Hello,

We supply spraying gear to growers and small contractors. They keep asking for a six-rotor crop-spraying drone that one person can put in a pick-up. Please design the folding airframe with motors, speed controllers, flight electronics and a 16 litre tank (16 kg of liquid). We expect to sell 200 a year.

Buyers add the battery, propellers, pump and nozzles. The battery is a 12-cell pack, 44.4 V and 22 Ah, about 6 kg, up to 220 x 160 x 100 mm, held by a 50 mm strap. The propellers are 30 inch, bolt to M3 holes on a 10 mm grid and suit motors that run about 4,400 rpm unloaded. They must clear each other by 40 mm. Nozzle stalks have an M6 thread and hang under the rotors. The pump hose has a G1/8 fitting.

Folded, without propellers, it must fit 1.1 x 1.1 m and be no more than 520 mm high. Folding must need no tools. Dry mass without battery and propellers is 15 kg at most. Full hover should take no more than 4.8 kW. Every arm must bear 159 N of thrust at its rotor.

It works outdoors in spray and dust and is hosed down daily, so the electronics must stay dry. Normal touchdown is 0.3 m/s with a full tank. Beginners manage 1 m/s, and we would like the legs to survive that unbent.

Build cost should stay under 3,200 euros including motors, with no more than 30,000 euros of tooling. Our maker is a general job shop with CNC machines, sheet metal, tube work, welding and printing. It buys in castings, mouldings, composites, circuit boards and coatings.

Regards,
Product manager, spraying equipment

**Design reasoning**

## What the air and the ground ask

I allow 14 kg for the dry machine, 16 kg for liquid and 6 kg for the battery: 36 kg, or 353 N. The buyer's propellers, pump and nozzles add a little to this. Each rotor hovers at 59 N. The 159 N case is 2.7 times that, so I also multiply the hanging loads by 2.7.

Propellers of 762 mm need 40 mm between them. In a regular hexagon, neighbouring rotors stand as far apart as each stands from the centre. I take 815 mm, which leaves 53 mm.

## Folding 1.7 m into a pick-up

With 90 mm motors the open machine measures 1,720 x 1,502 mm, so the arms must fold.

| Choice | Taken | Weighed against it | Why the other loses |
|---|---|---|---|
| Fold direction | sideways, 120° | downward | The motor's rim would reach 365 + 45 = 410 mm below an axis 395 mm up. With 50 mm of ground clearance the machine grows from 465 to 530 mm |
| Fold position | 450 mm from centre | 150 mm from centre | Motors would end 619 mm out, about 1.29 m across |
| Fold lock | threaded collar | plain sliding sleeve | 0.07 mm of play over a 25 mm sleeve lets the rotor rock at least 1 mm |
| Battery place | well in the tank's top | roof | The canopy would have to bear 6 kg, with the supply leads near the compass |
| Tank | rotational moulding | blow moulding | A costlier tool, spread over only 200 a year |
| Body plates | aluminium sheet | carbon laminate | Saves about 0.3 kg, which the mass limit does not need, and costs more |
| Arm tubes | carbon | aluminium, same size | Adds 0.8 kg over six arms |

Folded, each motor lies beside the next arm with about 7 mm to spare, or 4 mm while that arm is still open. The machine then measures about 960 x 910 mm.

## Arms that carry 159 N

The tubes are 40 mm outside and 37 mm inside, with a section modulus of 1,683 mm³. At the root clamp's outer face the lever is 699 mm: 159 N x 0.699 m = 111 N m, or 66 MPa. A 30 mm tube with the same wall would see 122 MPa.

Each root sits in one slit clamp between two plates 55 mm apart. About the clamp's middle the moment is 115 N m. Over 57 mm between the plates' mid-planes, that is 2.0 kN of pull in one plate and push in the other, or 0.5 kN on each of four M5 screws.

## A hinge that is stiff when shut

A fork and a tongue meet face to face on a vertical pivot. The collar rides on the outer tube and screws onto the fork with an M45 x 1.5 thread. Its lip draws the tongue in, and its bore centres both halves.

With greased friction of 0.08, 5 N m by hand gives 5,000 / (0.24 + 2.04 + 1.67 mm) = about 1,270 N. I estimate that this keeps the faces shut up to 36 N m. Hover asks 59 N x 0.365 m, less about 4 N m for the arm's own weight: 17 N m. The 159 N case asks 54 N m, so the faces then open slightly and the collar takes about 1,600 N. Two ball plungers click into 18 notches. They hold an estimated 0.44 N m, and once vibration overcomes friction, the thread's lead turns the collar back with up to 1,600 N x 0.24 mm = 0.38 N m. So thin a margin needs a vibration test, and stronger plungers if the collar creeps. Disc springs in the pivot hold a folded arm by friction, with about 0.9 N m. Against the outer arm's 4 N m that serves up to a tilt of 13°, so a strap for carrying and driving must be added.

## Rotors and their seats

I buy 8318-class outrunners of 100 rpm per volt: 4,440 rpm unloaded at 44.4 V. The drive is direct. Two 12 x 24 x 6 mm bearings carry each shaft. At an assumed 29 N of thrust per N m, hover needs 2.0 of the rated 3.4 N m, and rated torque gives about 99 N. Whether the motor reaches 159 N is to be measured; the structure is sized for it.

Each 80 A speed controller sits in the seat under its motor, pressed onto a grooved aluminium cover in the propeller's wash. Rated torque draws 36 A. The cover has an M6 thread for a nozzle stalk.

## Tank, battery and legs as one stack

The tank hangs from two crossbars welded into the landing loops, so on the ground its weight goes straight to the skids. In flight each of its four lugs carries 58 N, or 156 N at full thrust. The battery well lies 130 mm below the body, enough for the 100 mm pack. A spout brings the filler out in front of the canopy.

The legs are 16 x 2 mm tube. Their elastic limit is an estimated 7 J. A touchdown at 0.3 m/s brings ½ x 36 x 0.3² = 1.6 J, but one at 1 m/s brings 18 J. Elastic energy grows with the amount of metal, so 18 J would need about 2.6 times the tube, over 1 kg more. The legs as drawn are light, and a hard landing bends them. The landing loops must take 18 J unbent; whether by more tube or by rubber buffers under the skids has to be worked out against the limits of 15 kg and 520 mm.

## How the pieces are made

At 200 a year I avoid hard tools wherever bar, sheet or tube will do.

| Pieces | Material | Process and what it asks |
|---|---|---|
| Three body plates | 6061-T6 | milled from sheet; flat outlines |
| Root clamps, motor seats, leg brackets, tank saddles and straps | 6061-T6 | milled; bores open to the tool, slits cut last |
| Fork, tongue, collar, seat cover, nozzle stub | 6061-T6 | turned, then milled where needed; round outlines |
| Pivot screw | stainless 303 | turned, socket broached |
| Landing loops, crossbars | 6061-T6 | bent soft or sawn and coped, welded, heat-treated, powder-coated |
| Canopy | ASA, 2 mm | vacuum-formed; 3° draft |
| Canopy brackets | 6061-T6 | sawn from flat bar, drilled and tapped |
| Tank | HDPE, 3 mm | rotationally moulded; 2.5° draft |
| Filler neck; caps | HDPE; PP | turned from bar, no moulds |
| Body seals; cap seals | foam; EPDM | cut from sheet |
| Distribution board, bus bars | FR4, copper | etched; laser-cut |

Arm tubes, motors, controllers, fuses, connectors, plungers and fasteners are bought.

## Power through a moving joint

At rated torque the six motors draw about 36 A each, 214 A in all. The battery socket is rated at 250 A. Two 2 x 16 mm bus bars carry 214 / 32 = 6.7 A/mm² to a board with one fuse and one XT90 socket per arm.

Leads run inside the arms and pass the fold through a chamfered window. Loose coils in the tubes give the length that folding draws. The leads are twisted so that their fields largely cancel at the compass, which sits 130 mm ahead of centre. The pump's hose joins at the outlet cap under the tank.

## Keeping water out

Foam seals the canopy to the lower plate and round each arm. Foam bungs stop water that enters an open fold. Drains in the tubes and the lower plate let out what still gets in. The motor seats have drains but no seals: their controllers are potted, but the phase plugs can get wet and must be sealed.

## Building and servicing it

1. Weld, heat-treat and coat the legs, then fit their brackets.
2. Build the board, the six arms and the tank separately. Coat the board's soldered joints with silicone.
3. Fit clamps and electronics to the lower plate, add the upper plate and the legs.
4. Push in the arms, clamp them and plug them in through the hatch.
5. Fit the hatch cover and the satellite receiver, then the canopy from above, and last hang the tank with four straps.

With the canopy and the hatch cover off, an arm comes out by its clamp screws, retaining screw and plugs. The tank comes off with eight strap screws.

## Verdict against the brief

- **16 litres:** to be tested by filling the first moulding.
- **Propeller gap of 40 mm:** met, 53 mm.
- **Folded size:** met as drawn, about 960 x 910 x 465 mm against 1,100 x 1,100 x 520 mm; buffers under the skids may add no more than 55 mm to the height.
- **Folding without tools:** met; six turns free each collar.
- **Dry mass of 15 kg:** to be tested; estimated at 12 to 14 kg as drawn. More tube in the legs would add over 1 kg, which could pass the limit.
- **Hover at 4.8 kW:** to be tested. Ideal power is about 2.6 kW, so propeller, motor and controller together must reach 54 %.
- **159 N an arm:** tube at 66 MPa, and about 3 x 41 = 123 MPa at the drain hole near the fold, for which its supplier must confirm the strength; the fold faces part slightly, so the joint is to be tested.
- **Battery, propeller, nozzle and hose interfaces:** met; 182 mm between the strap's eyes and 258 mm of well take the pack's 160 x 220 mm, and 52 mm slots its strap. The rotors have M3 holes on a 10 mm grid, the covers M6, the outlet cap G1/8.
- **Spray and washing:** to be tested once the phase plugs are sealed; as drawn they can get wet.
- **Touchdown at 0.3 m/s:** to be tested; 1.6 J against an estimated 7 J.
- **Touchdown at 1 m/s:** missed; the legs bend.
- **Cost and tooling:** not costed; parts and moulds must be priced against 3,200 and 30,000 euros before release. Aluminium plates, turned caps, a formed canopy and a rotationally moulded tank serve them.

Two more risks stay open. There is no main fuse, because one that blew would drop the aircraft. A short in an unfused arm would draw on the whole pack and could start a fire, so the distribution board has an 80 A fuse for each arm, which passes the motor's 68 A peak. All live metal ahead of these is insulated: solder mask covers the board's tracks, heat-shrink the bus bars, and 1 mm of silicone the bars' soldered ends, the battery socket's tails and the fuses' ends. Whether such a fuse clears a short, and whether the other five rotors can then land the machine, is to be tested. The compass may err by an estimated 2° in hover and 4° at rated torque, so compensation for the motors' current must be set up and tried in flight.

The model that follows still has the light legs and unsealed phase plugs, and no strap for the folded arms. All three must change before its release.

design.py (build123d, millimetres) builds the pieces and their assembly, and ends with product, the parts list, where each made piece names the folder of its shop programs. Its other words: bodies: what moves as one, the first standing still; joins: how the copies of a body hold; joints: a tree, each at 0 in the pose drawn; stops: copies that meet at the end of a range; couples: gears, screws, belts and cables; followers: pushed along until they touch; cables: drawn only; order: each copy with the way it comes from, and how far; show: about six seconds of the product at work; carries: the load of its use; yearly: how many are made in a year; spec: the ratings, loads, sizes and flows of such a product; drives: what moves each axis; tools: tool points with their payload; balances: it walks, flies, swims or balances. Part 1 of 3:

FILE: design.py
"""Six-arm folding crop-spraying airframe with its motors and a 16 litre tank."""

import functools
import math

from build123d import *


# Layout
ARMS = 6
AXIS_Z = 395  # arm axes above the floor
ROOT_R, FOLD_R, MOTOR_R = 70, 450, 815  # tube's inner end, fold and rotor, from the centre
CLEAR = {3: 3.4, 4: 4.5, 5: 5.5}  # clearance holes, ISO 273
PITCH = {3: 0.5, 4: 0.7, 5: 0.8, 6: 1.0}

# Arm tubes
TUBE_D, TUBE_BORE = 40, 37  # ground to h9
TUBE_SEAT_D = TUBE_D + 0.1  # the slit bores that a tube slides into
PIN_D, PIN_L = 3, 6  # solid grooved pins, which clock the tubes to their fittings and let no water in
FITTING_PIN_X = 52  # each side of the fold
ROOT_BUSH_BORE, ROOT_BUSH_FLANGE_T, ROOT_BUSH_L = 34, 1, 5
TUBE_DRAIN_D, TUBE_DRAIN_X = 3, 64  # in the underside, each side of the fold
BUNG_D, BUNG_BORE, BUNG_T, BUNG_X = 39, 8, 8, 88
BOOT_D, BOOT_L = 9.5, 12  # the glue-lined heat-shrink that seals the leads to each other in the bung
COIL_R, TWIST_PITCH = 12, 48  # the leads' slack in the tubes, and their lay
SLEEVE_D, SLEEVE_L, SLEEVE_Y = 10, 80, -5  # the braided sleeve round the leads in the fold

# Root clamps
CLAMP_T, CLAMP_H, CLAMP_W, CLAMP_CORNER, CLAMP_SLIT = 10, 55, 60, 1, 1.5
CLAMP_SCREW_Y, CLAMP_THREAD_L, PINCH_SCREW_L = 25, 10, 40
CLAMP_INNER_R, CLAMP_SPAN, CLAMP_WAIST_D = 78, 33, 45
HEAD_BORE = 6.2  # room for an M3 cap screw's head
POST_AF, POST_Y, POST_THREAD_L = 7, -19, 10
POST_R = ROOT_R - ROOT_BUSH_FLANGE_T - POST_AF / 2

# Plates
PLATE_T, PLATE_GAP = 2, 1.3
DECK_Z = AXIS_Z - CLAMP_H / 2  # top of the lower plate
LOWER_Z, UPPER_Z = DECK_Z - PLATE_T, DECK_Z + CLAMP_H
UPPER_PLAN = [(20, -154, 16), (30, -120, 10), (110, -110.5, 4), (116.5, -105, 4), (116.5, 105, 4), (110, 110.5, 4), (32, 120, 20)]
UPPER_WINDOW_D, UPPER_WINDOW_AT = 34, (84, 56)
HATCH_AF, ACCESS_AF, ACCESS_T, HATCH_CORNER = 106, 132, 1.5, 8
HATCH_TURN = math.degrees(math.atan2(POST_Y, POST_R))
LEAD_HOLE_D, LEAD_HOLE_AT = 12, (0, 24)
GROMMET_BORE, GROMMET_D, GROMMET_FLANGE_T, PUMP_LEAD_AT = 8, 16, 2, (100, 52)
FLOOR_DRAIN_D, FLOOR_DRAINS = 6, [(24, -163), (129, -90), (129, 84), (70, 133)]  # just inside the rim seal, so that one is lowest at any tilt

# Canopy
CANOPY_Z, SHOULDER_Z, CANOPY_WALL, CANOPY_EDGE_R, CANOPY_DRAFT = LOWER_Z + 0.5, 435, 2, 9, 3
CANOPY_PLAN = [(0, -179, 150), (68, -165, 30), (145, -94, 16), (128, -66, 30), (128, 62, 30), (145, 88, 16), (84, 142, 30), (0, 154, 150)]  # x, y, radius
CANOPY_ROWS = [(-190, 66, -4), (-140, 68, 9), (-90, 70, 23), (-40, 72, 30), (10, 73, 28), (60, 75, 20), (110, 77, 7), (160, 79, -5)]  # y, ridge's x, its rise
CANOPY_CREST = [(2.4, 0), (2, 0), (1.7, 0), (1.46, 0.09), (1.28, 0.32), (1.14, 0.66), (1.07, 0.91), (1, 1), (0.93, 0.95), (0.83, 0.8), (0.62, 0.7), (0.3, 0.77), (0, 0.8)]  # as shares of both
ARM_SLOT_W = 45
BRACKET_W, BRACKET_DEPTH, BRACKET_H, BRACKET_HOLE = 14, 9, 12, 5.5
BRACKET_SEATS = [(0, 1, 46), (3, 4, 113), (7, 6, 46)]  # from one corner of the plan toward the next, and how far

# Seals of the body, in closed-cell foam
RIM_SEAL_T, RIM_SEAL_W, RIM_SEAL_INSET, RIM_SEAL_LOOP_W = 5, 5.5, 0.7, 5
GASKET_T, GASKET_W, GASKET_BORE, FOAM_SQUEEZE = 8, 46.5, 39, 1

# Fold joint, under the collar
FOLD_ANGLE, PIVOT_Y = 120, 12.5
LUG_R, LUG_FILLET, LUG_ROOM = 7.25, 2.2, 9.25
PIVOT_D, PIVOT_HEAD_D, PIVOT_PLAY, TONGUE_HOLE_D = 6, 9, 0.03, 6.1  # reamed holes; the tongue's is easy, so that the collar alone centres it
PIVOT_TOP, PIVOT_SHOULDER, PIVOT_TIP, PIVOT_SPOT_D = 12.5, -9, -16.2, 10  # heights above the arm's axis
PIVOT_THREAD, PIVOT_RELIEF_D, PIVOT_RELIEF_W, PIVOT_CHAMFER = 4, 3, 1.1, 0.3
PIVOT_NOSE_D, PIVOT_NOSE_L = 5.6, 0.7  # the shank's taper, which gathers the discs and washers
PIVOT_KEY, PIVOT_KEY_L, PIVOT_PILOT_L = 3, 3, 3.8  # the hexagon socket, and the hole that it is broached in
DISC_D, DISC_BORE, DISC_T, DISC_FREE, DISC_FITTED = 12.5, 6.2, 0.7, 1, 0.85  # disc spring DIN 2093 A 12.5: 460 N as fitted, half way to flat
TONGUE_W, TONGUE_CORE, DISC_SEAT_D, FRICTION_WASHER_T = 13.6, 9, 12.7, 1
PACK_FACE = TONGUE_CORE / 2 + 2 * DISC_FITTED + FRICTION_WASHER_T  # the outside of each washer, with the pivot screw home
FORK_GAP = TONGUE_CORE + 2 * (2 * DISC_FREE + FRICTION_WASHER_T) + 0.5  # the pack slides in unloaded
SPIGOT_D, SPIGOT_END, FITTING_BORE, WEB_T = 36.8, 58, 34, 11
WINDOW_R, WINDOW_Y, WINDOW_CORNER, WINDOW_CHAMFER = 15.5, 1.5, 4.5, 0.8
FITTING_L = 24  # from the fold to each tube's end
THREAD_D, THREAD_PITCH, THREAD_START, THREAD_END = 45, 1.5, 8, 15.2  # M45 x 1.5, on the fork
FORK_CREST_D, FORK_ROOT_D, COLLAR_ROOT_D = 44.9, 43, 45.05  # as cut, so that the threads are 6g and 6H once anodised
THREAD_RELIEF_D, THREAD_RELIEF_W, LAND_RAMP = 42.7, 2.3, 0.6  # an undercut below the root at each end of the fork's thread; the land falls into the front one
FORK_RIM_D = 44.4  # well clear of the collar's thin nose, which bears no load
SHOULDER_X, SHOULDER_RELIEF, SHOULDER_RELIEF_R, SHOULDER_RELIEF_W = 19, 0.5, 24.2, 8  # on the tongue: the relief is an arc of that radius and width
FACE_RELIEF, FACE_RELIEF_Y = 0.3, -7
ORING_BORE, ORING_CORD, ORING_X, ORING_GROOVE_D, ORING_GROOVE_W = 37.5, 1.5, 21.8, 37.9, 2.2  # on the tongue's neck, squeezed 20 % by the collar's lip
PLUNGER_D, PLUNGER_L, PLUNGER_FLANGE_D, PLUNGER_FLANGE_T, PLUNGER_BALL_D, PLUNGER_STROKE = 4, 5, 4.6, 0.9, 3, 0.9
PLUNGER_X, PLUNGER_R, PLUNGER_SEAT_D = 20.8, 22.35, 4.7  # the middle of its face, in the fork's rim
LEAD_IN = 0.5

# Collar
COLLAR_D, COLLAR_L, COLLAR_CHAMFER = 49.5, 2 * FITTING_L, 1.2
COLLAR_NOSE_D, COLLAR_NOSE_L, COLLAR_NOSE_CHAMFER = 48, 5, 0.3
FLUTES, FLUTE_D, FLUTE_DEPTH = 18, 10, 0.7
COLLAR_MOUTH_D, COLLAR_BORE, COLLAR_PLAY, COLLAR_LIP_D, COLLAR_LIP_LEAD = 45.3, 43.4, 0.07, 40.3, (0.4, 1)
COLLAR_THREAD_START, COLLAR_THREAD_END, COLLAR_CORE_D = 7, 15, 43.6
NOTCHES, NOTCH_DEPTH, NOTCH_L = 18, 0.45, 5  # in the mouth, for the plungers' balls
LAND_D = COLLAR_BORE - COLLAR_PLAY
NOTCH_R = COLLAR_MOUTH_D / 2 + NOTCH_DEPTH - PLUNGER_BALL_D / 2

# Motor seat: the rotor's axis is z, the tube's axis -x
POD_D, POD_TOP, POD_BOTTOM = 89, 9, -15
NECK_D, NECK_MOUTH, NECK_FLOOR, BELL_ROOM_R = 44, -99, -51, 46
CHEEK_X, CHEEK_Y, CHEEK_BLEND = -68, 26, 25
EAR_X, EAR_Y, EAR_BOTTOM = -94, 30, -8
EAR_SCREW_X, EAR_SCREW_Y, EAR_SEAT_Z = (-87.5, -77.5), 25.5, 5.5
NECK_SLIT, RELIEF_W, RELIEF_Y = 1.2, 3, 16
NECK_WINDOWS, NECK_WINDOW_L, NECK_WINDOW_W, NECK_WINDOW_R, NECK_PIN_X = (-86.5, -63.5), 13, 18, 2.5, -75
POD_ROOM_R, POD_CEILING, POD_LEDGE_Z, POD_RECESS_D = 41.5, 5.5, -12, 85
COVER_SCREW_R, COVER_THREAD_L, POD_BOSS_R, POD_BOSS_FILLET = 33.5, 10, 4.5, 5.5
MOTOR_PCD, SHAFT_ROOM_D = 40, 20
PASSAGE, PASSAGE_Z = (28, 14), -3  # passes the arm's plug
BUSH_BORE, BUSH_FLANGE, BUSH_FLANGE_T, BUSH_GRIP, BUSH_BARB, BUSH_L = 10, 1.5, 1.5, 12, 0.7, 14
PHASE_LEAD_D, PHASE_X, PHASE_Y, PHASE_SLOT = 4, (-7.5, 0, 7.5), 36, (22, 7)
BULLET_D, BULLET_L, BULLET_SLEEVE_D, BULLET_SLEEVE_L, BULLET_Z, MOTOR_LEAD_HOLE_D = 4, 8, 6, 6, -7.5, 4.2

# Seat cover and nozzle stub
COVER_D, COVER_STEP_D, COVER_BOTTOM, COVER_CHAMFER = POD_RECESS_D - 0.15, 77, -21, 0.6
COVER_BASE_T, COVER_GROOVE_W, COVER_GROOVE_R, COVER_ARC_R, COVER_ARC = 2, 8, (11, 21), 32, 54  # cooling grooves
COVER_SEAT_Z, COVER_DRAINS = -17, [(0, COVER_ARC_R), (0, -COVER_ARC_R)]
STUB_D, STUB_L, STUB_THREAD, STUB_THREAD_L, STUB_RELIEF_D, STUB_RELIEF_W, STUB_BORE_L = 16, 11, 6, 8, 4.6, 2, 9

# Motor: its mounting face is z = 0
BELL_D, BELL_H, BELL_CROWN_D, BELL_DROP, BELL_GAP = 90, 37.5, 77, 2, 0.8
BELL_GROOVES = (29.5, 31.5, 33.5)
HUB_GRID = 10
STATOR_D, STATOR_BORE, STATOR_H, STATOR_Z, SLOTS, POLES = 83, 50, 18, 8, 36, 42
TOOTH_W, YOKE_R, AIR_GAP, BELL_BORE = 3, 28, 0.4, 87.5
SHAFT_D, BEARING_D, BEARING_W, BEARING_Z = 12, 24, 6, (2, 24)  # 6901
ESC_L, ESC_W, ESC_H, ESC_PAD, ESC_PAD_X = 70, 36, 14, (12, 30, 4), 27
THERMAL_PAD_T, THERMAL_PAD_FITTED = 1, 0.75
ESC_Z = POD_LEDGE_Z + THERMAL_PAD_FITTED

# Landing loops
LEG_D, LEG_WALL = 16, 2  # elastic to 7 J, a touchdown of 0.6 m/s with a full tank; the flight controller is set to land at 0.3
LEG_BEND_R = 32
SKID_X, SKID_Y, LEG_SPLAY, LEG_RAKE = 275, 269, 26, 19.5
LEG_TOP_Z, LEG_END_Y, BAR_Z = 346, 76, 182
LOOP_H = (LEG_TOP_Z - LEG_D / 2) / math.cos(math.radians(LEG_SPLAY))  # in the loop's plane
BAR_H = (BAR_Z - LEG_D / 2) / math.cos(math.radians(LEG_SPLAY))
LEG_TOP_X = SKID_X - LOOP_H * math.sin(math.radians(LEG_SPLAY))
BAR_X = SKID_X - BAR_H * math.sin(math.radians(LEG_SPLAY))
BAR_Y = SKID_Y - BAR_H * math.tan(math.radians(LEG_RAKE))  # where the bar's axis meets a leg's
BAR_SHORT, DRAIN_D = 4, 3
SOCKET_W, SOCKET_L, SOCKET_BOTTOM, SOCKET_EAR_X, SOCKET_SLIT, SOCKET_SLIT_X = 22, 36, -17.5, 2.5, 1.5, -4
SOCKET_TOP = LOWER_Z - LEG_TOP_Z
SOCKET_FLANGE_W, SOCKET_FLANGE_T = 28, 2.5
SOCKET_SCREW_Y, SOCKET_PINCH_Z, SOCKET_SEAT_X = 8, -13, 0
LEG_PIN_D, LEG_SPACER_D, LEG_SCREW_L = 5, 10, 70
SOCKET_Y = LEG_END_Y + SOCKET_L / 2

# Tank
TANK_TOP, TANK_WALL, TANK_EDGE_R, TANK_DRAFT = 276, 3, 6, 2.5
TANK_SECTION = [(44, 66), (178, 152), (178, 180), (145, TANK_TOP)]  # x, z
TANK_SIDE = [(-184, 286), (-195, 190), (-195, 131), (-142, 86), (-12, 76), (130, 84), (169, 116), (169, 286)]  # y, z
TANK_PLAN = [(110, -205), (138, -154), (188, -111), (188, 92), (120, 179)]  # x, y
WELL_X, WELL_FRONT, WELL_BACK, WELL_Z, WELL_CORNER, RIM_Z, RIM_NOTCH_W = 112, -143, 118, 235, 20, 252, 50
GROOVE_Y, GROOVE_W, LEDGE_Z, GROOVE_FOOT_X, GROOVE_TOP_X = (-76, 57), 39, 170, 149, 128
STEP_W, STEP_Y, STEP_Z, STEP_CORNER = 134, -155, 126, 18
FILLER_AT, FILLER_TILT = (0, -272, 271), 19
SPOUT_W, SPOUT_TOP, SPOUT_BACK, SPOUT_EDGE_R, SPOUT_BLEND = 90, 285, -162, 5, 3
SPOUT_CHIN = [(-325, 252), (-206, 161, 20), (SPOUT_BACK, 161)]  # y, z, radius
OUTLET_AT, SUMP_R, SUMP_H = (0, -12, 71.5), (22, 46), 14
VENT_AT, VENT_D = (28, -218, SPOUT_TOP), 4
TANK_SCREW_X, LUG_T, LUG_HOLE_D, LUG_SPACER_D, LUG_RECESS_X = 163, 15, 11, 10, 146  # each ledge is the top of a lug that a screw passes through
LUG_WASHER_D, LUG_WASHER_T = 20, 1.2
SIDE_INSERT_Y, SIDE_INSERT_Z = -110, 193
BATTERY_INSERTS, RADAR_INSERTS, PUMP_INSERTS = [(35, 15), (35, -60)], [(45, -172)], [(30, 50), (30, 95)]  # x, y
EYE_AT, EYE_PITCH, EYE_W, EYE_T, EYE_SLOT = (96, -12), 70, 10, 2, (52, 5)  # for the battery's 50 mm strap
EYE_HOLE_D = 5.5  # wide for their M4 screws, since the moulded inserts' distance strays by 1.4

SEAL_T, SEAL_SQUEEZE, SEAL_SEAT_H, SEAL_PLAY, CAP_GAP = 2, 0.3, 1.4, 0.2, 1
FILLER = dict(cap_d=77, cap_h=24, edge=2.5, thread=64, pitch=3, bore=52, seal=63, hole=60, flange=70, flange_t=2.5, relief=5, neck_h=19)
OUTLET = dict(cap_d=38, cap_h=19.5, edge=2, thread=30, pitch=3, bore=20, seal=29, flange=30, flange_t=1, relief=4.5, neck_h=11)
OUTLET_ROOT_D, OUTLET_TURNS, OUTLET_THREAD_TIP = 27, 2, 0.6  # the outlet's moulded thread
OUTLET_CAP_MINOR, OUTLET_CAP_MAJOR, OUTLET_CAP_LIFT = 27.4, 30.5, 0.12  # the seal lifts the cap onto the flanks
PORT_D, PORT_PITCH, PORT_PLUG_L = 9.728, 0.907, 8  # G1/8, for the fitting of the pump's hose
STRAINER_D, STRAINER_RIM = 56, 1.5

# Tank saddles and straps: about the crossbar's axis, x outward
SADDLE_W, SADDLE_X, SADDLE_EAR, SADDLE_GAP, SADDLE_SCREW_X, STRAP_R, STRAP_SEAT_Z = 12, 18, 7.5, 0.4, 13.5, 11, 4.3
SADDLE_BOTTOM, SADDLE_TAB_T, SADDLE_FILLET = LEDGE_Z - BAR_Z, 7.5, 2
SADDLE_HOLE_X = TANK_SCREW_X - BAR_X

# Electrics
BOARD_AF, BOARD_T, BOARD_CORNER, BOARD_LIFT, BOARD_HOLE_D, BOARD_HOLE_R = 122, 2, 8, 7, 3.2, 62
BOARD_HOLE_ANGLES = (30, 150, 210, 330)
BOARD_Z = DECK_Z + BOARD_LIFT
BOARD_TOP = BOARD_Z + BOARD_T
XT90_R, XT90_PITCH, XT90_HOLE, XT90_BODY, XT90_MATED = 43, 11, 6, 10, 29.5
FUSE, FUSE_R = (12, 10, 5), 30  # one for each arm, under the board
XT30_R, XT30_ANGLES, XT30_PITCH, XT30_HOLE, XT30_MATED = 45, (210, 330), 5, 1.8, 15
SIGNAL_R, PUMP_SIGNAL_ANGLE, HEADER_AT, XH_PITCH, XH_MATED = 55, 30, (0, -57), 2.5, 9.8  # JST XH
PLUG_GRIP = 0.04
BUS_X, BUS_T, BUS_W, BUS_TAB_Y, BUS_TAB, BUS_SLOT = 6, 2, 16, 46, (24, 3), (26.4, 2.4)
BUS_FOOT, BUS_RELIEF = 28, 2  # a bar stands on its own pad only, and clears the rest of the board
INLET_Y, INLET_SLOT, INLET_CORNER, INLET_SCREW_X, INLET_H = 128, (40.6, 18.6), 6, 25, 24
INLET_FLANGE, INLET_FLANGE_T, INLET_TAIL = (60, 26), 6, (4, 10, 16)
FOAM_T, CONTROLLER = 3, (40, 53, 18)
MODULE_Y, MODULE = -110, (44, 28, 12)
RECEIVER_Y, RECEIVER = -150, (36, 24, 11)
MODULE_PAD = (32, 20, 6)  # lifts each of the two above the rim seal
MODULE_Z = DECK_Z + MODULE_PAD[2]
AERIAL_AT, AERIAL_D, AERIAL_H, AERIAL_HOLE_D, AERIAL_BARB_H = (104, -55), 6, 31, 6.5, 3
GNSS_Y, GNSS_D, GNSS_H = -130, 46, 12  # on the upper plate's nose, the compass lies farthest from the bus bars and the arms' leads

LOW, HIGH = (Align.CENTER, Align.CENTER, Align.MIN), (Align.CENTER, Align.CENTER, Align.MAX)
FILLER_PLANE = Plane(Location(FILLER_AT, (FILLER_TILT, 0, 0)))
OUTLET_PLANE = Plane(Location(OUTLET_AT, (180, 0, 0)))
ARM_ANGLES = [k * 360 / ARMS for k in range(ARMS)]


def polar(r, degrees, across=0):
    """The point r out along that bearing, and so far to its left."""
    c, s = math.cos(math.radians(degrees)), math.sin(math.radians(degrees))
    return (r * c - across * s, r * s + across * c)


def both_sides(half):
    """A list of (x, ...) and its mirror image, in one run."""
    return [*half, *[(-x, *rest) for x, *rest in reversed(half) if x]]


def outline(corners):
    """The face through corners (x, y), or (x, y, radius) where they are rounded."""
    with BuildSketch(mode=Mode.PRIVATE) as sketch:
        Polygon(*[c[:2] for c in corners], align=None)
        for x, y, *radius in corners:
            if radius:
                fillet(sketch.vertices().sort_by_distance((x, y, 0))[0], radius[0])
    face = sketch.sketch.face()
    return face if face.normal_at().Z > 0 else -face


def prism(plane, corners, reach=400):
    """An outline drawn out to both sides of its plane."""
    with BuildPart(mode=Mode.PRIVATE) as part:
        extrude(plane * outline(corners), amount=reach, both=True)
    return part.part


def turned(profile, axis=Axis.Z):
    """A profile of (radius, place along the axis) revolved about Z or X."""
    with BuildPart(mode=Mode.PRIVATE) as part:
        revolve(Plane.XZ * outline(profile) if axis == Axis.Z else Plane.XZ * outline([(x, r, *f) for r, x, *f in profile]), axis)
    return part.part


def bored(d, start, way, depth):
    """A flat-ended hole, as a solid to take away."""
    return Solid.make_cylinder(d / 2, depth, Plane(start, z_dir=way))


def creases(part):
    """The edges at which two faces meet at an angle."""
    beside = {}
    for face in part.faces():
        for edge in face.edges():
            beside.setdefault(edge, []).append(face)
    return [e for e, f in beside.items() if len(f) == 2 and f[0].normal_at(e @ 0.5).get_angle(f[1].normal_at(e @ 0.5)) > 2]


# ---------------------------------------------------------------- centre body

PINCH_SCREWS, HEEL_SCREWS = ([polar(CLAMP_INNER_R + x, a, side * CLAMP_SCREW_Y) for a in ARM_ANGLES for x in (0, CLAMP_SPAN)] for side in (1, -1))
CLAMP_SCREWS = PINCH_SCREWS + HEEL_SCREWS
RETAINING_SCREWS = [polar(CLAMP_INNER_R, a) for a in ARM_ANGLES]
POSTS = [polar(POST_R, a, POST_Y) for a in ARM_ANGLES]
BOARD_HOLES = [polar(BOARD_HOLE_R, a) for a in BOARD_HOLE_ANGLES]
LEG_SCREWS = [(sx * LEG_TOP_X, sy * SOCKET_Y + dy) for sx in (1, -1) for sy in (1, -1) for dy in (SOCKET_SCREW_Y, -SOCKET_SCREW_Y)]
INLET_SCREWS = [(side * INLET_SCREW_X, INLET_Y) for side in (1, -1)]
AERIALS = both_sides([AERIAL_AT])


def bracket_places():
    """Where the canopy's brackets stand against the inside of its skirt, x pointing outward."""
    inset = CANOPY_WALL + (DECK_Z - CANOPY_Z) * math.tan(math.radians(CANOPY_DRAFT))
    places = []
    for first, second, run in BRACKET_SEATS:
        for side in (1, -1):
            a, b = (Vector(side * CANOPY_PLAN[k][0], CANOPY_PLAN[k][1], DECK_Z) for k in (first, second))
            along = (b - a).normalized()
            out = along.cross(Vector(0, 0, 1))
            out = out if out.dot(a) > 0 else -out
            places.append(Location(Plane(a + along * run - out * inset, x_dir=out, z_dir=(0, 0, 1))))
    return places


CANOPY_SCREWS = [tuple((place * Pos(-BRACKET_HOLE, 0, 0)).position)[:2] for place in bracket_places()]
LOWER_HOLES = {CLEAR[5]: CLAMP_SCREWS, CLEAR[4]: POSTS + LEG_SCREWS, CLEAR[3]: BOARD_HOLES + INLET_SCREWS + CANOPY_SCREWS, AERIAL_HOLE_D: AERIALS, LEAD_HOLE_D: [PUMP_LEAD_AT],
               FLOOR_DRAIN_D: both_sides(FLOOR_DRAINS)}
UPPER_HOLES = {CLEAR[5]: CLAMP_SCREWS, CLEAR[4]: POSTS + LEG_SCREWS, CLEAR[3]: RETAINING_SCREWS}
UPPER_WINDOWS = both_sides([(UPPER_WINDOW_AT[0], side * UPPER_WINDOW_AT[1]) for side in (1, -1)])
ACCESS_HOLES = {CLEAR[4]: POSTS, LEAD_HOLE_D: [LEAD_HOLE_AT]}


def hexagon(across_flats, corner, turn=0):
    return outline([(*polar(across_flats / math.sqrt(3), turn + a), corner) for a in ARM_ANGLES])


def make_lower_plate():
    with BuildPart() as plate:
        with BuildSketch():
            add(outline(both_sides(CANOPY_PLAN)))
            offset(amount=-CANOPY_WALL - PLATE_GAP)
            with Locations((0, INLET_Y)):
                RectangleRounded(*INLET_SLOT, INLET_CORNER, mode=Mode.SUBTRACT)
            for d, places in LOWER_HOLES.items():
                with Locations(*places):
                    Circle(d / 2, mode=Mode.SUBTRACT)
        extrude(amount=PLATE_T)
    return plate.part


def make_upper_plate():
    with BuildPart() as plate:
        with BuildSketch():
            add(outline(both_sides(UPPER_PLAN)))
            add(hexagon(HATCH_AF, HATCH_CORNER, HATCH_TURN), mode=Mode.SUBTRACT)
            with Locations(*UPPER_WINDOWS):
                Circle(UPPER_WINDOW_D / 2, mode=Mode.SUBTRACT)
            for d, places in UPPER_HOLES.items():
                with Locations(*places):
                    Circle(d / 2, mode=Mode.SUBTRACT)
        extrude(amount=PLATE_T)
    return plate.part


def make_access_plate():
    with BuildPart() as plate:
        with BuildSketch():
            add(hexagon(ACCESS_AF, HATCH_CORNER, HATCH_TURN))
            for d, places in ACCESS_HOLES.items():
                with Locations(*places):
                    Circle(d / 2, mode=Mode.SUBTRACT)
        extrude(amount=ACCESS_T)
    return plate.part


def root_clamp_outline():
    with BuildSketch(mode=Mode.PRIVATE) as sketch:
        RectangleRounded(CLAMP_W, CLAMP_H, CLAMP_CORNER)
    return sketch.sketch


def make_root_clamp():
    """Two frames on one sleeve, bored in one pass, which stand between the plates and pass the arm's moment to them as pull and push.

    A long screw through each frame draws the slit shut.
    """
    top, up, down, r = CLAMP_H / 2, (0, 0, 1), (0, 0, -1), TUBE_SEAT_D / 2
    inner, outer = -CLAMP_T / 2, CLAMP_SPAN + CLAMP_T / 2
    with BuildPart() as clamp:
        Cylinder(CLAMP_WAIST_D / 2, CLAMP_SPAN, rotation=(0, 90, 0), align=LOW)
        for x in (0, CLAMP_SPAN):
            extrude(Plane.YZ.offset(x) * root_clamp_outline(), amount=CLAMP_T / 2, both=True)
            add([bored(5, (x, -CLAMP_SCREW_Y, top), down, CLAMP_THREAD_L), bored(5, (x, -CLAMP_SCREW_Y, -top), up, CLAMP_THREAD_L)], mode=Mode.SUBTRACT)  # M5, for the plates
            add(bored(CLEAR[5], (x, CLAMP_SCREW_Y, top), down, top), mode=Mode.SUBTRACT)
            add(bored(5, (x, CLAMP_SCREW_Y, -top), up, top), mode=Mode.SUBTRACT)  # M5, for the pinch screw from above and the lower plate's from below
        add(turned([(0, inner), (r, inner), (r, outer - LEAD_IN), (r + LEAD_IN, outer), (0, outer)], Axis.X), mode=Mode.SUBTRACT)
        with Locations((inner, 0, 0)):
            Box(outer - inner, CLAMP_W, CLAMP_SLIT, align=(Align.MIN, Align.MIN, Align.CENTER), mode=Mode.SUBTRACT)
        add(bored(3, (0, 0, top), down, top), mode=Mode.SUBTRACT)  # M3 retaining screw
    return clamp.part


@functools.cache
def canopy_body(inset=0, below=0):
    """The canopy as a solid: a drafted skirt under a crown with two ridges."""
    foot, crest = CANOPY_Z - below, both_sides(CANOPY_CREST)
    sections = []
    for y, ridge, rise in CANOPY_ROWS:
        points = [Vector(u * ridge, y, SHOULDER_Z + rise * h) for u, h in crest]
        along = [b - a for a, b in zip([points[0], *points], [*points[1:], points[-1]])]
        points = [p + Vector(-t.Z, 0, t.X).normalized() * inset for p, t in zip(points, along)]
        sides = Wire.make_polygon([points[-1], (points[-1].X, y, foot - 5), (points[0].X, y, foot - 5), points[0]], close=False)
        sections.append(Face(Wire([Edge.make_spline(points, parameters=[-u for u, _ in crest]), *sides.edges()])))
    grow = below * math.tan(math.radians(CANOPY_DRAFT)) - inset
    with BuildPart(mode=Mode.PRIVATE) as body:
        with BuildSketch(Plane.XY.offset(foot)):
            add(outline(both_sides(CANOPY_PLAN)))
            if grow:
                offset(amount=grow)
        extrude(amount=110 + below, taper=CANOPY_DRAFT)
        loft(sections, mode=Mode.INTERSECT)
        fillet(body.faces().sort_by(Axis.Z)[-1].edges(), CANOPY_EDGE_R - inset)
    return body.part


def make_canopy():
    with BuildPart() as canopy:
        add(canopy_body())
        add(canopy_body(CANOPY_WALL, 5), mode=Mode.SUBTRACT)
        with BuildSketch(*[Plane(Rot(0, 0, a) * Location(Plane.YZ.offset(100))) for a in ARM_ANGLES]):
            with Locations((0, AXIS_Z - 30)):
                SlotCenterToCenter(60, ARM_SLOT_W, rotation=90)  # open below, so that it drops over the arms
        extrude(amount=90, mode=Mode.SUBTRACT)
    return canopy.part


BRACKET_SECTION = [(-BRACKET_DEPTH, 0), (0, 0), (-BRACKET_H * math.tan(math.radians(CANOPY_DRAFT)), BRACKET_H), (-BRACKET_DEPTH, BRACKET_H)]


def make_canopy_bracket():
    with BuildPart() as bracket:
        add(prism(Plane.XZ, BRACKET_SECTION, BRACKET_W / 2))
        with Locations((-BRACKET_HOLE, 0, BRACKET_H)):
            Hole(3 / 2)  # M3
    return bracket.part


def make_rim_seal():
    """Stuck to the rim of the lower plate. The canopy's skirt squeezes its edge, and its brackets drop into six tight loops."""
    plan, places = outline(both_sides(CANOPY_PLAN)), [Pos(0, 0, -DECK_Z) * place for place in bracket_places()]
    with BuildPart() as seal:
        with BuildSketch():
            add(offset(plan, -RIM_SEAL_INSET, mode=Mode.PRIVATE))
            add(offset(plan, -RIM_SEAL_INSET - RIM_SEAL_W, mode=Mode.PRIVATE), mode=Mode.SUBTRACT)
            with Locations(*places):
                RectangleRounded(BRACKET_DEPTH + RIM_SEAL_LOOP_W, BRACKET_W + 2 * RIM_SEAL_LOOP_W, 4, align=(Align.MAX, Align.CENTER))
                RectangleRounded(2 * BRACKET_DEPTH - FOAM_SQUEEZE, BRACKET_W - FOAM_SQUEEZE, 0.5, mode=Mode.SUBTRACT)
        extrude(amount=RIM_SEAL_T)
    return seal.part


def make_arm_gasket():
    """Fills the canopy's slot round an arm, and stands on the rim seal."""
    foot = AXIS_Z - DECK_Z - RIM_SEAL_T + FOAM_SQUEEZE
    with BuildPart() as gasket:
        with BuildSketch():
            Circle(GASKET_W / 2)
            Rectangle(GASKET_W, foot, align=(Align.CENTER, Align.MAX))
            Circle(GASKET_BORE / 2, mode=Mode.SUBTRACT)
        extrude(amount=GASKET_T)
    return gasket.part


def gasket_places():
    """Where the arms pass the canopy's skirt: z square to the wall, pointing outward, and y up. A gasket is flush with the wall at the top of its slot."""
    rim, draft_angle, places = outline(both_sides(CANOPY_PLAN)).outer_wire(), math.radians(CANOPY_DRAFT), []
    for a in ARM_ANGLES:
        way_out = Vector(*polar(1, a))
        right, top, left = (rim.distance_to_with_closest_points(Edge.make_line(polar(0, a, side * ARM_SLOT_W / 2), polar(200, a, side * ARM_SLOT_W / 2)))[1] for side in (-1, 0, 1))
        along = (left - right).normalized()
        normal = along.cross(Vector(0, 0, 1)) * math.cos(draft_angle) + Vector(0, 0, math.sin(draft_angle))
        middle = top + Vector(0, 0, AXIS_Z) - way_out * (GASKET_T / 2 + (AXIS_Z - CANOPY_Z) * math.tan(draft_angle))
        places.append(Location(Plane(middle - normal * GASKET_T / 2, x_dir=along, z_dir=normal)))
    return places


# ---------------------------------------------------------------- arms

INNER_TUBE_L = FOLD_R - FITTING_L - ROOT_R
OUTER_TUBE_L = MOTOR_R + NECK_FLOOR - FOLD_R - FITTING_L
INNER_TUBE_HOLES = [(CLAMP_INNER_R - ROOT_R, 3.2), (FOLD_R - FITTING_PIN_X - ROOT_R, PIN_D)]
OUTER_TUBE_HOLES = [(FITTING_PIN_X - FITTING_L, PIN_D), (OUTER_TUBE_L + NECK_PIN_X - NECK_FLOOR, PIN_D)]


def arm_tube(length, holes, drain):
    """Roll-wrapped carbon fibre tube, which its supplier grinds, cuts to length and drills; holes are (place, diameter) in its top, and drain a place in its underside."""
    with BuildPart() as tube:
        with BuildSketch(Plane.YZ):
            Circle(TUBE_D / 2)
            Circle(TUBE_BORE / 2, mode=Mode.SUBTRACT)
        extrude(amount=length)
        add([bored(d, (x, 0, 0), (0, 0, 1), TUBE_D) for x, d in holes], mode=Mode.SUBTRACT)
        add(bored(TUBE_DRAIN_D, (drain, 0, 0), (0, 0, -1), TUBE_D), mode=Mode.SUBTRACT)
    return tube.part


def make_inner_tube():
    return arm_tube(INNER_TUBE_L, INNER_TUBE_HOLES, FOLD_R - TUBE_DRAIN_X - ROOT_R)


def make_outer_tube():
    return arm_tube(OUTER_TUBE_L, OUTER_TUBE_HOLES, TUBE_DRAIN_X - FITTING_L)


def make_root_bush():
    """Keeps the leads off the cut edge of the tube, which conducts."""
    r, bore = TUBE_BORE / 2 - 0.05, ROOT_BUSH_BORE / 2
    with BuildPart() as bush:
        add(turned([(bore, -ROOT_BUSH_FLANGE_T, 0.9), (TUBE_D / 2 - 0.2, -ROOT_BUSH_FLANGE_T), (TUBE_D / 2 - 0.2, 0), (r, 0), (r, ROOT_BUSH_L - LEAD_IN), (r - LEAD_IN, ROOT_BUSH_L), (bore, ROOT_BUSH_L)], Axis.X))
    return bush.part


def make_arm_bung():
    """Shuts the tube against water from the open fold. It is slit, to go round the leads, and bedded in sealant; the slit is shut"""
    return ring(BUNG_BORE, BUNG_D, BUNG_T)


def knuckle_outline(way):
    """A fitting seen along the pivot, its tube toward way * x: the face that bears, the lug, and the bevel that stops the fold."""
    far, bevel = SPIGOT_END + 1, math.tan(math.radians(FOLD_ANGLE / 2))
    with BuildSketch(mode=Mode.PRIVATE) as sketch:
        add(outline([(0, -25), (0, PIVOT_Y), (way * 12 * bevel, PIVOT_Y + 12), (way * far, PIVOT_Y + 12), (way * far, -25)]))
        with Locations((0, PIVOT_Y)):
            Circle(LUG_R)
        fillet([v for v in sketch.vertices() if abs(math.hypot(v.X, v.Y - PIVOT_Y) - LUG_R) < 0.01 and way * v.X > -0.01], LUG_FILLET)
    return sketch.sketch


def cable_window():
    with BuildSketch(mode=Mode.PRIVATE) as sketch:
        Circle(WINDOW_R)
        with Locations((WINDOW_Y, 0)):
            Rectangle(40, 40, align=(Align.MIN, Align.CENTER), mode=Mode.SUBTRACT)
        fillet(sketch.vertices().group_by(Axis.X)[-1], WINDOW_CORNER)
    return sketch.sketch


def fitting(way, shoulder):
    """What fork and tongue share: the spigot that is bonded into the tube, the land under the collar, the lug and the cable window."""
    spigot = [(SPIGOT_D / 2, FITTING_L), (SPIGOT_D / 2, SPIGOT_END - 1), (SPIGOT_D / 2 - LEAD_IN, SPIGOT_END), (FITTING_BORE / 2, SPIGOT_END), (FITTING_BORE / 2, WEB_T), (0, WEB_T)]
    with BuildPart(mode=Mode.PRIVATE) as part:
        add(turned([(r, way * x) for r, x in [(0, -LUG_R - 1), (LAND_D / 2, -LUG_R - 1), *shoulder, *spigot]], Axis.X))
        extrude(knuckle_outline(way), amount=25, both=True, mode=Mode.INTERSECT)
        extrude(Plane.YZ * cable_window(), amount=WEB_T + 1, both=True, mode=Mode.SUBTRACT)
        web = [face for face in part.faces().filter_by(Plane.YZ) if abs(face.center().X) < WEB_T + 0.1 and face.inner_wires()]
        chamfer([edge for face in web for edge in face.inner_wires()[0].edges()], WINDOW_CHAMFER)
        with Locations((way * FITTING_PIN_X, 0, 0)):
            Cylinder(PIN_D / 2, TUBE_D, align=LOW, mode=Mode.SUBTRACT)
    return part.part


LAND_END, RIM_X = THREAD_START - THREAD_RELIEF_W, THREAD_END + THREAD_RELIEF_W
FORK_UNDERCUT = [(LAND_D, LAND_END), (THREAD_RELIEF_D, LAND_END + LAND_RAMP), (THREAD_RELIEF_D, THREAD_START), (THREAD_D, THREAD_START + (THREAD_D - THREAD_RELIEF_D) / 2)]  # diameter, distance from the fold


def make_fold_fork():
    """The inner half of the fold. The collar bears on its land; two ball plungers sit in the rim behind its thread."""
    shoulder = [*FORK_UNDERCUT, (THREAD_D, THREAD_END), (THREAD_RELIEF_D, THREAD_END), (THREAD_RELIEF_D, RIM_X), (FORK_RIM_D, RIM_X), (FORK_RIM_D, FITTING_L)]
    up, down = (0, 0, 1), (0, 0, -1)
    with BuildPart() as fork:
        add(fitting(-1, [(d / 2, x) for d, x in shoulder]))
        with Locations((-LUG_ROOM, 0, -PACK_FACE)):
            Box(20, 30, FORK_GAP, align=Align.MIN, mode=Mode.SUBTRACT)
        # the pivot screw's head fits the upper lug, and its shank the lower one
        for d, z, way in ((PIVOT_SPOT_D, PIVOT_TOP, up), (PIVOT_HEAD_D, 0, up), (PIVOT_D, PIVOT_SHOULDER, up), (PIVOT_THREAD, 0, down), (PIVOT_SPOT_D, PIVOT_TIP, down)):
            add(bored(d, (0, PIVOT_Y, z), way, 20), mode=Mode.SUBTRACT)
        for side in (1, -1):
            add([bored(PLUNGER_D, (-PLUNGER_X, 0, 0), (0, 0, side), THREAD_D), bored(PLUNGER_SEAT_D, (-PLUNGER_X, 0, side * (PLUNGER_R - PLUNGER_FLANGE_T)), (0, 0, side), 5)], mode=Mode.SUBTRACT)
    return fork.part


def make_fold_tongue():
    """The outer half of the fold, with a seat in each cheek for two disc springs and their washer.

    The collar draws on the lower half of its shoulder only, where thrust would open the joint, and its face bears at top and bottom only.
    """
    neck, groove, near, far = TUBE_D / 2, ORING_GROOVE_D / 2, ORING_X - ORING_GROOVE_W / 2, ORING_X + ORING_GROOVE_W / 2
    with BuildPart() as tongue:
        add(fitting(1, [(LAND_D / 2, SHOULDER_X), (neck, SHOULDER_X), (neck, near), (groove, near), (groove, far), (neck, far), (neck, FITTING_L)]))
        with BuildSketch(Plane.YZ.offset(SHOULDER_X)):
            SlotArc(Edge.make_circle(SHOULDER_RELIEF_R, start_angle=0, end_angle=180), SHOULDER_RELIEF_W)
        extrude(amount=-SHOULDER_RELIEF, mode=Mode.SUBTRACT)
        with Locations((0, FACE_RELIEF_Y, 0)):
            Box(2 * FACE_RELIEF, 20, 50, align=(Align.CENTER, Align.MAX, Align.CENTER), mode=Mode.SUBTRACT)
        for side in (1, -1):
            add([bored(d, (0, PIVOT_Y, side * width / 2), (0, 0, side), 20) for d, width in ((2 * LUG_ROOM, TONGUE_W), (DISC_SEAT_D, TONGUE_CORE))], mode=Mode.SUBTRACT)
        with Locations((0, PIVOT_Y, 0)):
            Cylinder(TONGUE_HOLE_D / 2, 50, mode=Mode.SUBTRACT)
    return tongue.part


PIVOT_SHANK_D, PIVOT_JOURNAL_D, PIVOT_PILOT_D = PIVOT_D - PIVOT_PLAY, PIVOT_HEAD_D - PIVOT_PLAY, PIVOT_KEY + 0.1
PIVOT_POINT = [(PIVOT_RELIEF_D, PIVOT_TIP), (PIVOT_THREAD, PIVOT_TIP + LEAD_IN)]  # diameter, z
PIVOT_BODY = [(PIVOT_NOSE_D, PIVOT_SHOULDER), (PIVOT_SHANK_D, PIVOT_SHOULDER + PIVOT_NOSE_L), (PIVOT_SHANK_D, PACK_FACE),
              (PIVOT_JOURNAL_D - 2 * PIVOT_CHAMFER, PACK_FACE), (PIVOT_JOURNAL_D, PACK_FACE + PIVOT_CHAMFER)]
PIVOT_CROWN = [(PIVOT_JOURNAL_D, PIVOT_TOP - PIVOT_CHAMFER), (PIVOT_JOURNAL_D - 2 * PIVOT_CHAMFER, PIVOT_TOP)]


def make_pivot_screw():
    """A shoulder screw whose head is a journal too. It goes in last, and loads the disc springs by 0.6 in all as its shoulder comes to seat."""
    relief, floor = PIVOT_SHOULDER - PIVOT_RELIEF_W, PIVOT_TOP - PIVOT_PILOT_L
    profile = [(0, PIVOT_TIP), *PIVOT_POINT, (PIVOT_THREAD, relief), (PIVOT_RELIEF_D, relief), (PIVOT_RELIEF_D, PIVOT_SHOULDER), *PIVOT_BODY, *PIVOT_CROWN, (PIVOT_PILOT_D, PIVOT_TOP), (PIVOT_PILOT_D, floor), (0, floor)]
    with BuildPart() as screw:
        add(turned([(d / 2, z) for d, z in profile]))
        with BuildSketch(Plane.XY.offset(PIVOT_TOP)):
            RegularPolygon(PIVOT_KEY / 2, 6, major_radius=False)
        extrude(amount=-PIVOT_KEY_L, mode=Mode.SUBTRACT)
    return screw.part


FLUTE_R = COLLAR_D / 2 + FLUTE_D / 2 - FLUTE_DEPTH
COLLAR_RELIEF_Z, COLLAR_LIP_Z = COLLAR_THREAD_END + THREAD_RELIEF_W, FITTING_L + SHOULDER_X
COLLAR_NOSE = [(COLLAR_NOSE_D - 2 * COLLAR_NOSE_CHAMFER, 0), (COLLAR_NOSE_D, COLLAR_NOSE_CHAMFER), (COLLAR_NOSE_D, COLLAR_NOSE_L), (COLLAR_D, COLLAR_NOSE_L + COLLAR_CHAMFER)]  # diameter, z
COLLAR_MOUTH = [(COLLAR_MOUTH_D + 2 * LEAD_IN, 0), (COLLAR_MOUTH_D, LEAD_IN), (COLLAR_MOUTH_D, COLLAR_THREAD_START)]
COLLAR_SLEEVE = [(COLLAR_BORE + 2 * LEAD_IN, COLLAR_RELIEF_Z), (COLLAR_BORE, COLLAR_RELIEF_Z + LEAD_IN)]
COLLAR_LIP = [(COLLAR_BORE, COLLAR_LIP_Z), (COLLAR_LIP_D + 2 * COLLAR_LIP_LEAD[0], COLLAR_LIP_Z), (COLLAR_LIP_D, COLLAR_LIP_Z + COLLAR_LIP_LEAD[1])]


def make_collar():
    """A union nut, its mouth at z = 0, whose close bore keeps the lands of both fittings in line.

    On molybdenum grease, tightened by hand to 5 N m, it draws with 1250 N and keeps the faces shut to 36 N m: hover asks 17, the motor's rated torque 32.
    A burst of full thrust, 54 N m, raises its load to 1600 N. The plungers in its notches hold 0.44 N m; the thread's lead turns it back with 0.39 at most.
    """
    outside = [*COLLAR_NOSE, (COLLAR_D, COLLAR_L - COLLAR_CHAMFER), (COLLAR_D - 2 * COLLAR_CHAMFER, COLLAR_L)]
    inside = [*COLLAR_MOUTH, (THREAD_D, COLLAR_THREAD_START), (THREAD_D, COLLAR_THREAD_END), (COLLAR_MOUTH_D, COLLAR_THREAD_END), (COLLAR_MOUTH_D, COLLAR_RELIEF_Z),
              *COLLAR_SLEEVE, *COLLAR_LIP, (COLLAR_LIP_D, COLLAR_L)]
    with BuildPart() as collar:
        add(turned([(d / 2, z) for d, z in outside[::-1] + inside]))
        with PolarLocations(FLUTE_R, FLUTES):
            Cylinder(FLUTE_D / 2, COLLAR_L, align=LOW, mode=Mode.SUBTRACT)
        with PolarLocations(NOTCH_R, NOTCHES):
            Cylinder(PLUNGER_BALL_D / 2, NOTCH_L, align=LOW, mode=Mode.SUBTRACT)
    return collar.part


COVER_SCREWS = [polar(COVER_SCREW_R, 45 + 90 * k) for k in range(4)]
MOTOR_SCREWS = [polar(MOTOR_PCD / 2, 45 + 90 * k) for k in range(4)]
EAR_SCREWS = [(x, side * EAR_SCREW_Y) for x in EAR_SCREW_X for side in (1, -1)]


def pod_outline():
    """The round seat, and the cheeks that run from it along the neck."""
    with BuildSketch(mode=Mode.PRIVATE) as sketch:
        Circle(POD_D / 2)
        Rectangle(-CHEEK_X, 2 * CHEEK_Y, align=(Align.MAX, Align.CENTER))
        fillet([v for v in sketch.vertices() if CHEEK_X + 1 < v.X < 0], CHEEK_BLEND)
    return sketch.sketch


def pod_room():
    """The speed controller's room, round the four bosses of the cover's screws."""
    with BuildSketch(mode=Mode.PRIVATE) as sketch:
        Circle(POD_ROOM_R)
        with PolarLocations(COVER_SCREW_R + 10, 4, start_angle=45):
            SlotCenterToCenter(20, 2 * POD_BOSS_R, mode=Mode.SUBTRACT)
        fillet([v for v in sketch.vertices() if abs(math.hypot(v.X, v.Y) - POD_ROOM_R) < 0.01 and abs(v.Y) > 1], POD_BOSS_FILLET)
    return sketch.sketch


def passage_outline(grow=0):
    with BuildSketch(mode=Mode.PRIVATE) as sketch:
        SlotOverall(PASSAGE[0] + 2 * grow, PASSAGE[1] + 2 * grow)
    return sketch.sketch

def make_motor_seat():
    up, down, r = (0, 0, 1), (0, 0, -1), TUBE_SEAT_D / 2
    with BuildPart() as seat:
        with BuildSketch(Plane.YZ.offset(NECK_MOUTH)):
            Circle(NECK_D / 2)
        extrude(amount=-NECK_MOUTH)
        Cylinder(BELL_ROOM_R, NECK_D + 2, mode=Mode.SUBTRACT)
        extrude(Plane.XY.offset(POD_BOTTOM) * pod_outline(), amount=POD_TOP - POD_BOTTOM)
        with Locations((EAR_X, 0, EAR_BOTTOM)):
            Box(CHEEK_X - RELIEF_W - EAR_X, 2 * EAR_Y, POD_TOP - EAR_BOTTOM, align=(Align.MIN, Align.CENTER, Align.MIN))
        # the tube's socket, slit from both sides
        add(turned([(0, NECK_MOUTH), (r + LEAD_IN, NECK_MOUTH), (r, NECK_MOUTH + LEAD_IN), (r, NECK_FLOOR), (0, NECK_FLOOR)], Axis.X), mode=Mode.SUBTRACT)
        with Locations((CHEEK_X - 1, 0, 0)):
            Box(40, 80, NECK_SLIT, align=(Align.MAX, Align.CENTER, Align.CENTER), mode=Mode.SUBTRACT)
        with BuildSketch():
            with Locations(*[(CHEEK_X - RELIEF_W / 2, side * (RELIEF_Y + 10)) for side in (1, -1)]):
                Rectangle(RELIEF_W, 20)
            with Locations(*[(x, 0) for x in NECK_WINDOWS]):
                RectangleRounded(NECK_WINDOW_L, NECK_WINDOW_W, NECK_WINDOW_R)
        extrude(amount=NECK_D, both=True, mode=Mode.SUBTRACT)
        add(bored(PIN_D, (NECK_PIN_X, 0, 0), up, NECK_D), mode=Mode.SUBTRACT)
        for x, y in EAR_SCREWS:
            add([bored(HEAD_BORE, (x, y, EAR_SEAT_Z), up, 10), bored(CLEAR[3], (x, y, 0), up, 10), bored(3, (x, y, 0), down, 10)], mode=Mode.SUBTRACT)  # M3
        # the room under the motor
        extrude(Plane.XY.offset(POD_BOTTOM) * pod_room(), amount=POD_CEILING - POD_BOTTOM, mode=Mode.SUBTRACT)
        add(bored(POD_RECESS_D, (0, 0, POD_LEDGE_Z), down, POD_LEDGE_Z - POD_BOTTOM), mode=Mode.SUBTRACT)
        extrude(Pos(NECK_FLOOR, 0, PASSAGE_Z) * (Plane.YZ * passage_outline()), amount=20, mode=Mode.SUBTRACT)
        add([bored(3, (x, y, POD_LEDGE_Z), up, COVER_THREAD_L + 1) for x, y in COVER_SCREWS], mode=Mode.SUBTRACT)  # M3
        with BuildSketch():
            Circle(SHAFT_ROOM_D / 2)
            with Locations(*MOTOR_SCREWS):
                Circle(CLEAR[4] / 2)
            with Locations((0, PHASE_Y)):
                SlotOverall(*PHASE_SLOT)
        extrude(amount=POD_TOP, mode=Mode.SUBTRACT)
    return seat.part


def make_lead_bush():
    """Keeps the leads off the edges of the seat's passage. It is slit, to go round them once their plugs are through; the slit is shut"""
    with BuildPart() as bush:
        extrude(Plane.YZ * passage_outline(BUSH_FLANGE), amount=-BUSH_FLANGE_T)
        extrude(Plane.YZ * passage_outline(), amount=BUSH_GRIP)
        loft([Plane.YZ.offset(BUSH_GRIP) * passage_outline(BUSH_BARB), Plane.YZ.offset(BUSH_L) * passage_outline(-LEAD_IN)])
        Cylinder(BUSH_BORE / 2, 3 * BUSH_L, rotation=(0, 90, 0), mode=Mode.SUBTRACT)
    return bush.part


def make_seat_cover():
    """Closes the seat, and cools the speed controller that is pressed onto it."""
    r, c, up = COVER_STEP_D / 2, COVER_CHAMFER, (0, 0, 1)
    with BuildPart() as cover:
        add(turned([(0, COVER_BOTTOM), (r - c, COVER_BOTTOM), (r, COVER_BOTTOM + c), (r, POD_BOTTOM), (COVER_D / 2, POD_BOTTOM),
                    (COVER_D / 2, POD_LEDGE_Z - LEAD_IN), (COVER_D / 2 - LEAD_IN, POD_LEDGE_Z), (0, POD_LEDGE_Z)]))
        with BuildSketch(Plane.XY.offset(COVER_BOTTOM)):
            for ring in reversed(COVER_GROOVE_R):
                Circle(ring + COVER_GROOVE_W / 2)
                Circle(ring - COVER_GROOVE_W / 2, mode=Mode.SUBTRACT)
            with PolarLocations(0, 4):
                SlotArc(Edge.make_circle(COVER_ARC_R, start_angle=-COVER_ARC / 2, end_angle=COVER_ARC / 2), COVER_GROOVE_W)
        extrude(amount=POD_LEDGE_Z - COVER_BASE_T - COVER_BOTTOM, mode=Mode.SUBTRACT)
        add([bored(HEAD_BORE, (x, y, COVER_BOTTOM), up, COVER_SEAT_Z - COVER_BOTTOM) for x, y in COVER_SCREWS], mode=Mode.SUBTRACT)
        add([bored(CLEAR[3], (x, y, COVER_BOTTOM), up, 10) for x, y in COVER_SCREWS + COVER_DRAINS], mode=Mode.SUBTRACT)
        add(bored(STUB_THREAD, (0, 0, COVER_BOTTOM), up, 10), mode=Mode.SUBTRACT)  # M6, for a nozzle stalk
    return cover.part


def make_nozzle_stub():
    """The tapped socket that carries a nozzle stalk, under the right seat. The stalk has its own hose; no liquid passes here."""
    r, t = STUB_D / 2, STUB_THREAD / 2
    with BuildPart() as stub:
        add(turned([(0, STUB_BORE_L - STUB_L), (t, STUB_BORE_L - STUB_L), (t, -STUB_L), (r - LEAD_IN, -STUB_L), (r, LEAD_IN - STUB_L), (r, 0),
                    (STUB_RELIEF_D / 2, 0), (STUB_RELIEF_D / 2, STUB_RELIEF_W), (t, STUB_RELIEF_W), (t, STUB_THREAD_L - 0.7), (t - 0.7, STUB_THREAD_L), (0, STUB_THREAD_L)]))
    return stub.part


# ---------------------------------------------------------------- motor, a bought unit

HUB_HOLES = [(i * HUB_GRID, j * HUB_GRID) for i in (-1, 0, 1) for j in (-1, 0, 1) if i or j]
BEARING_TOP = BEARING_Z[1] + BEARING_W


def make_motor_base():
    r, sleeve, low, high = BEARING_D / 2, STATOR_BORE / 2, BEARING_Z[0] + BEARING_W, BEARING_Z[1]
    with BuildPart() as base:
        add(turned([(r, 0), (42, 0), (42, 2), (sleeve + 1.5, 2), (sleeve + 1.5, STATOR_Z), (sleeve, STATOR_Z), (sleeve, STATOR_Z + STATOR_H), (sleeve - 2, STATOR_Z + STATOR_H),
                    (sleeve - 2, STATOR_Z), (r + 2.5, STATOR_Z), (r + 2.5, BEARING_TOP), (r, BEARING_TOP), (r, high), (r - 1, high), (r - 1, low), (r, low)]))
        with Locations(*MOTOR_SCREWS):
            Cylinder(4 / 2, STATOR_Z, align=LOW, mode=Mode.SUBTRACT)  # M4
        with Locations(*[(x, PHASE_Y) for x in PHASE_X]):
            Cylinder(MOTOR_LEAD_HOLE_D / 2, 2, align=LOW, mode=Mode.SUBTRACT)
    return base.part


def make_motor_stator():
    tip, w = STATOR_D / 2, TOOTH_W / 2
    tooth = [(YOKE_R, -w), (tip - 1.5, -w), (tip - 0.1, -2.8), (tip - 0.1, 2.8), (tip - 1.5, w), (YOKE_R, w)]
    with BuildPart() as stator:
        with BuildSketch(Plane.XY.offset(STATOR_Z)):
            Polygon(*[polar(r, k * 360 / SLOTS, across) for k in range(SLOTS) for r, across in tooth], align=None)
            Circle(STATOR_BORE / 2, mode=Mode.SUBTRACT)
        extrude(amount=STATOR_H)
    return stator.part


def make_motor_winding():
    """A coil on each tooth."""
    inner, outer, half = YOKE_R + 0.5, STATOR_D / 2 - 2, 180 / SLOTS
    with BuildPart() as winding:
        with BuildSketch(Plane.XY.offset(STATOR_Z - 3)):
            Polygon(*[p for k in range(SLOTS) for p in (polar(outer, 2 * half * k, -2.6), polar(outer, 2 * half * k, 2.6), polar(inner + 3, half * (2 * k + 1)))], align=None)
            Circle(inner, mode=Mode.SUBTRACT)
        extrude(amount=STATOR_H + 6)
        with BuildSketch(Plane.XY.offset(STATOR_Z)):
            with PolarLocations((inner + outer) / 2, SLOTS):
                Rectangle(outer - inner + 2, TOOTH_W)
        extrude(amount=STATOR_H, mode=Mode.SUBTRACT)
    return winding.part


def make_motor_bell():
    r, under = BELL_D / 2, BELL_H - 4.5
    grooves = [p for z in BELL_GROOVES for p in ((r, z - 0.4), (r - 0.5, z - 0.4), (r - 0.5, z + 0.4), (r, z + 0.4))]
    with BuildPart() as bell:
        add(turned([(BELL_BORE / 2, BELL_GAP), (r - 0.4, BELL_GAP), (r, BELL_GAP + 0.4), *grooves, (r, BELL_H - BELL_DROP), (BELL_CROWN_D / 2, BELL_H), (4, BELL_H), (4, BELL_H - 1.5),
                    (SHAFT_D / 2, BELL_H - 1.5), (SHAFT_D / 2, BEARING_TOP), (7.8, BEARING_TOP), (7.8, BEARING_TOP + 1), (18, BEARING_TOP + 1), (22, under + 2), (38, under + 2), (BELL_BORE / 2, under)]))
        with Locations(*[(x, y, BELL_H) for x, y in HUB_HOLES]):
            Hole(3 / 2, 5.5)  # M3, for the propeller's hub
    return bell.part


def make_motor_magnets():
    face, back = STATOR_D / 2 + AIR_GAP, BELL_BORE / 2
    pole = [(back - 0.6, -2.6), (face, -2.6), (face, 2.6), (back - 0.6, 2.6)]
    with BuildPart() as magnets:
        with BuildSketch(Plane.XY.offset(STATOR_Z)):
            Circle(back)
            Polygon(*[polar(r, k * 360 / POLES, across) for k in range(POLES) for r, across in pole], align=None, mode=Mode.SUBTRACT)
        extrude(amount=STATOR_H)
    return magnets.part


def make_motor_shaft():
    r, low = SHAFT_D / 2, BEARING_Z[0]
    with BuildPart() as shaft:
        add(turned([(0, 0.3), (7.8, 0.3), (7.8, low), (r, low), (r, BELL_H - 1.5), (4, BELL_H - 1.5), (4, BELL_H + 1), (2.2, BELL_H + 1), (2.2, BELL_H - 6), (0, BELL_H - 6)]))
    return shaft.part


def ring(bore, outside, height):
    with BuildPart() as part:
        Cylinder(outside / 2, height, align=LOW)
        Hole(bore / 2)
    return part.part


def make_bearing_outer_ring():
    return ring(15.9, BEARING_D, BEARING_W)


def make_bearing_inner_ring():
    return ring(SHAFT_D, 15.8, BEARING_W)


def block(length, width, height, corner=3):
    with BuildPart() as part:
        with BuildSketch():
            RectangleRounded(length, width, corner)
        extrude(amount=height)
    return part.part


def make_speed_controller():
    """A potted power stage on a heat spreader, of the kind that has no case or fins of its own, with three sockets in its side for the motor's plugs."""
    with BuildPart() as esc:
        add(block(ESC_L, ESC_W, ESC_H))
        chamfer(esc.edges().group_by(Axis.Z)[-1], 1)
        add([bored(BULLET_D, (x, ESC_W / 2, BULLET_Z - ESC_Z), (0, -1, 0), BULLET_L + 1) for x in PHASE_X], mode=Mode.SUBTRACT)
    return esc.part


def make_phase_plug():
    """Pushed home by hand, in sight, before the cover goes on."""
    r, sleeve = (BULLET_D + PLUG_GRIP) / 2, BULLET_SLEEVE_D / 2
    with BuildPart() as plug:
        add(turned([(0, -BULLET_L), (r, -BULLET_L, 1.2), (r, 0), (sleeve, 0), (sleeve, BULLET_SLEEVE_L), (0, BULLET_SLEEVE_L)]))
    return plug.part
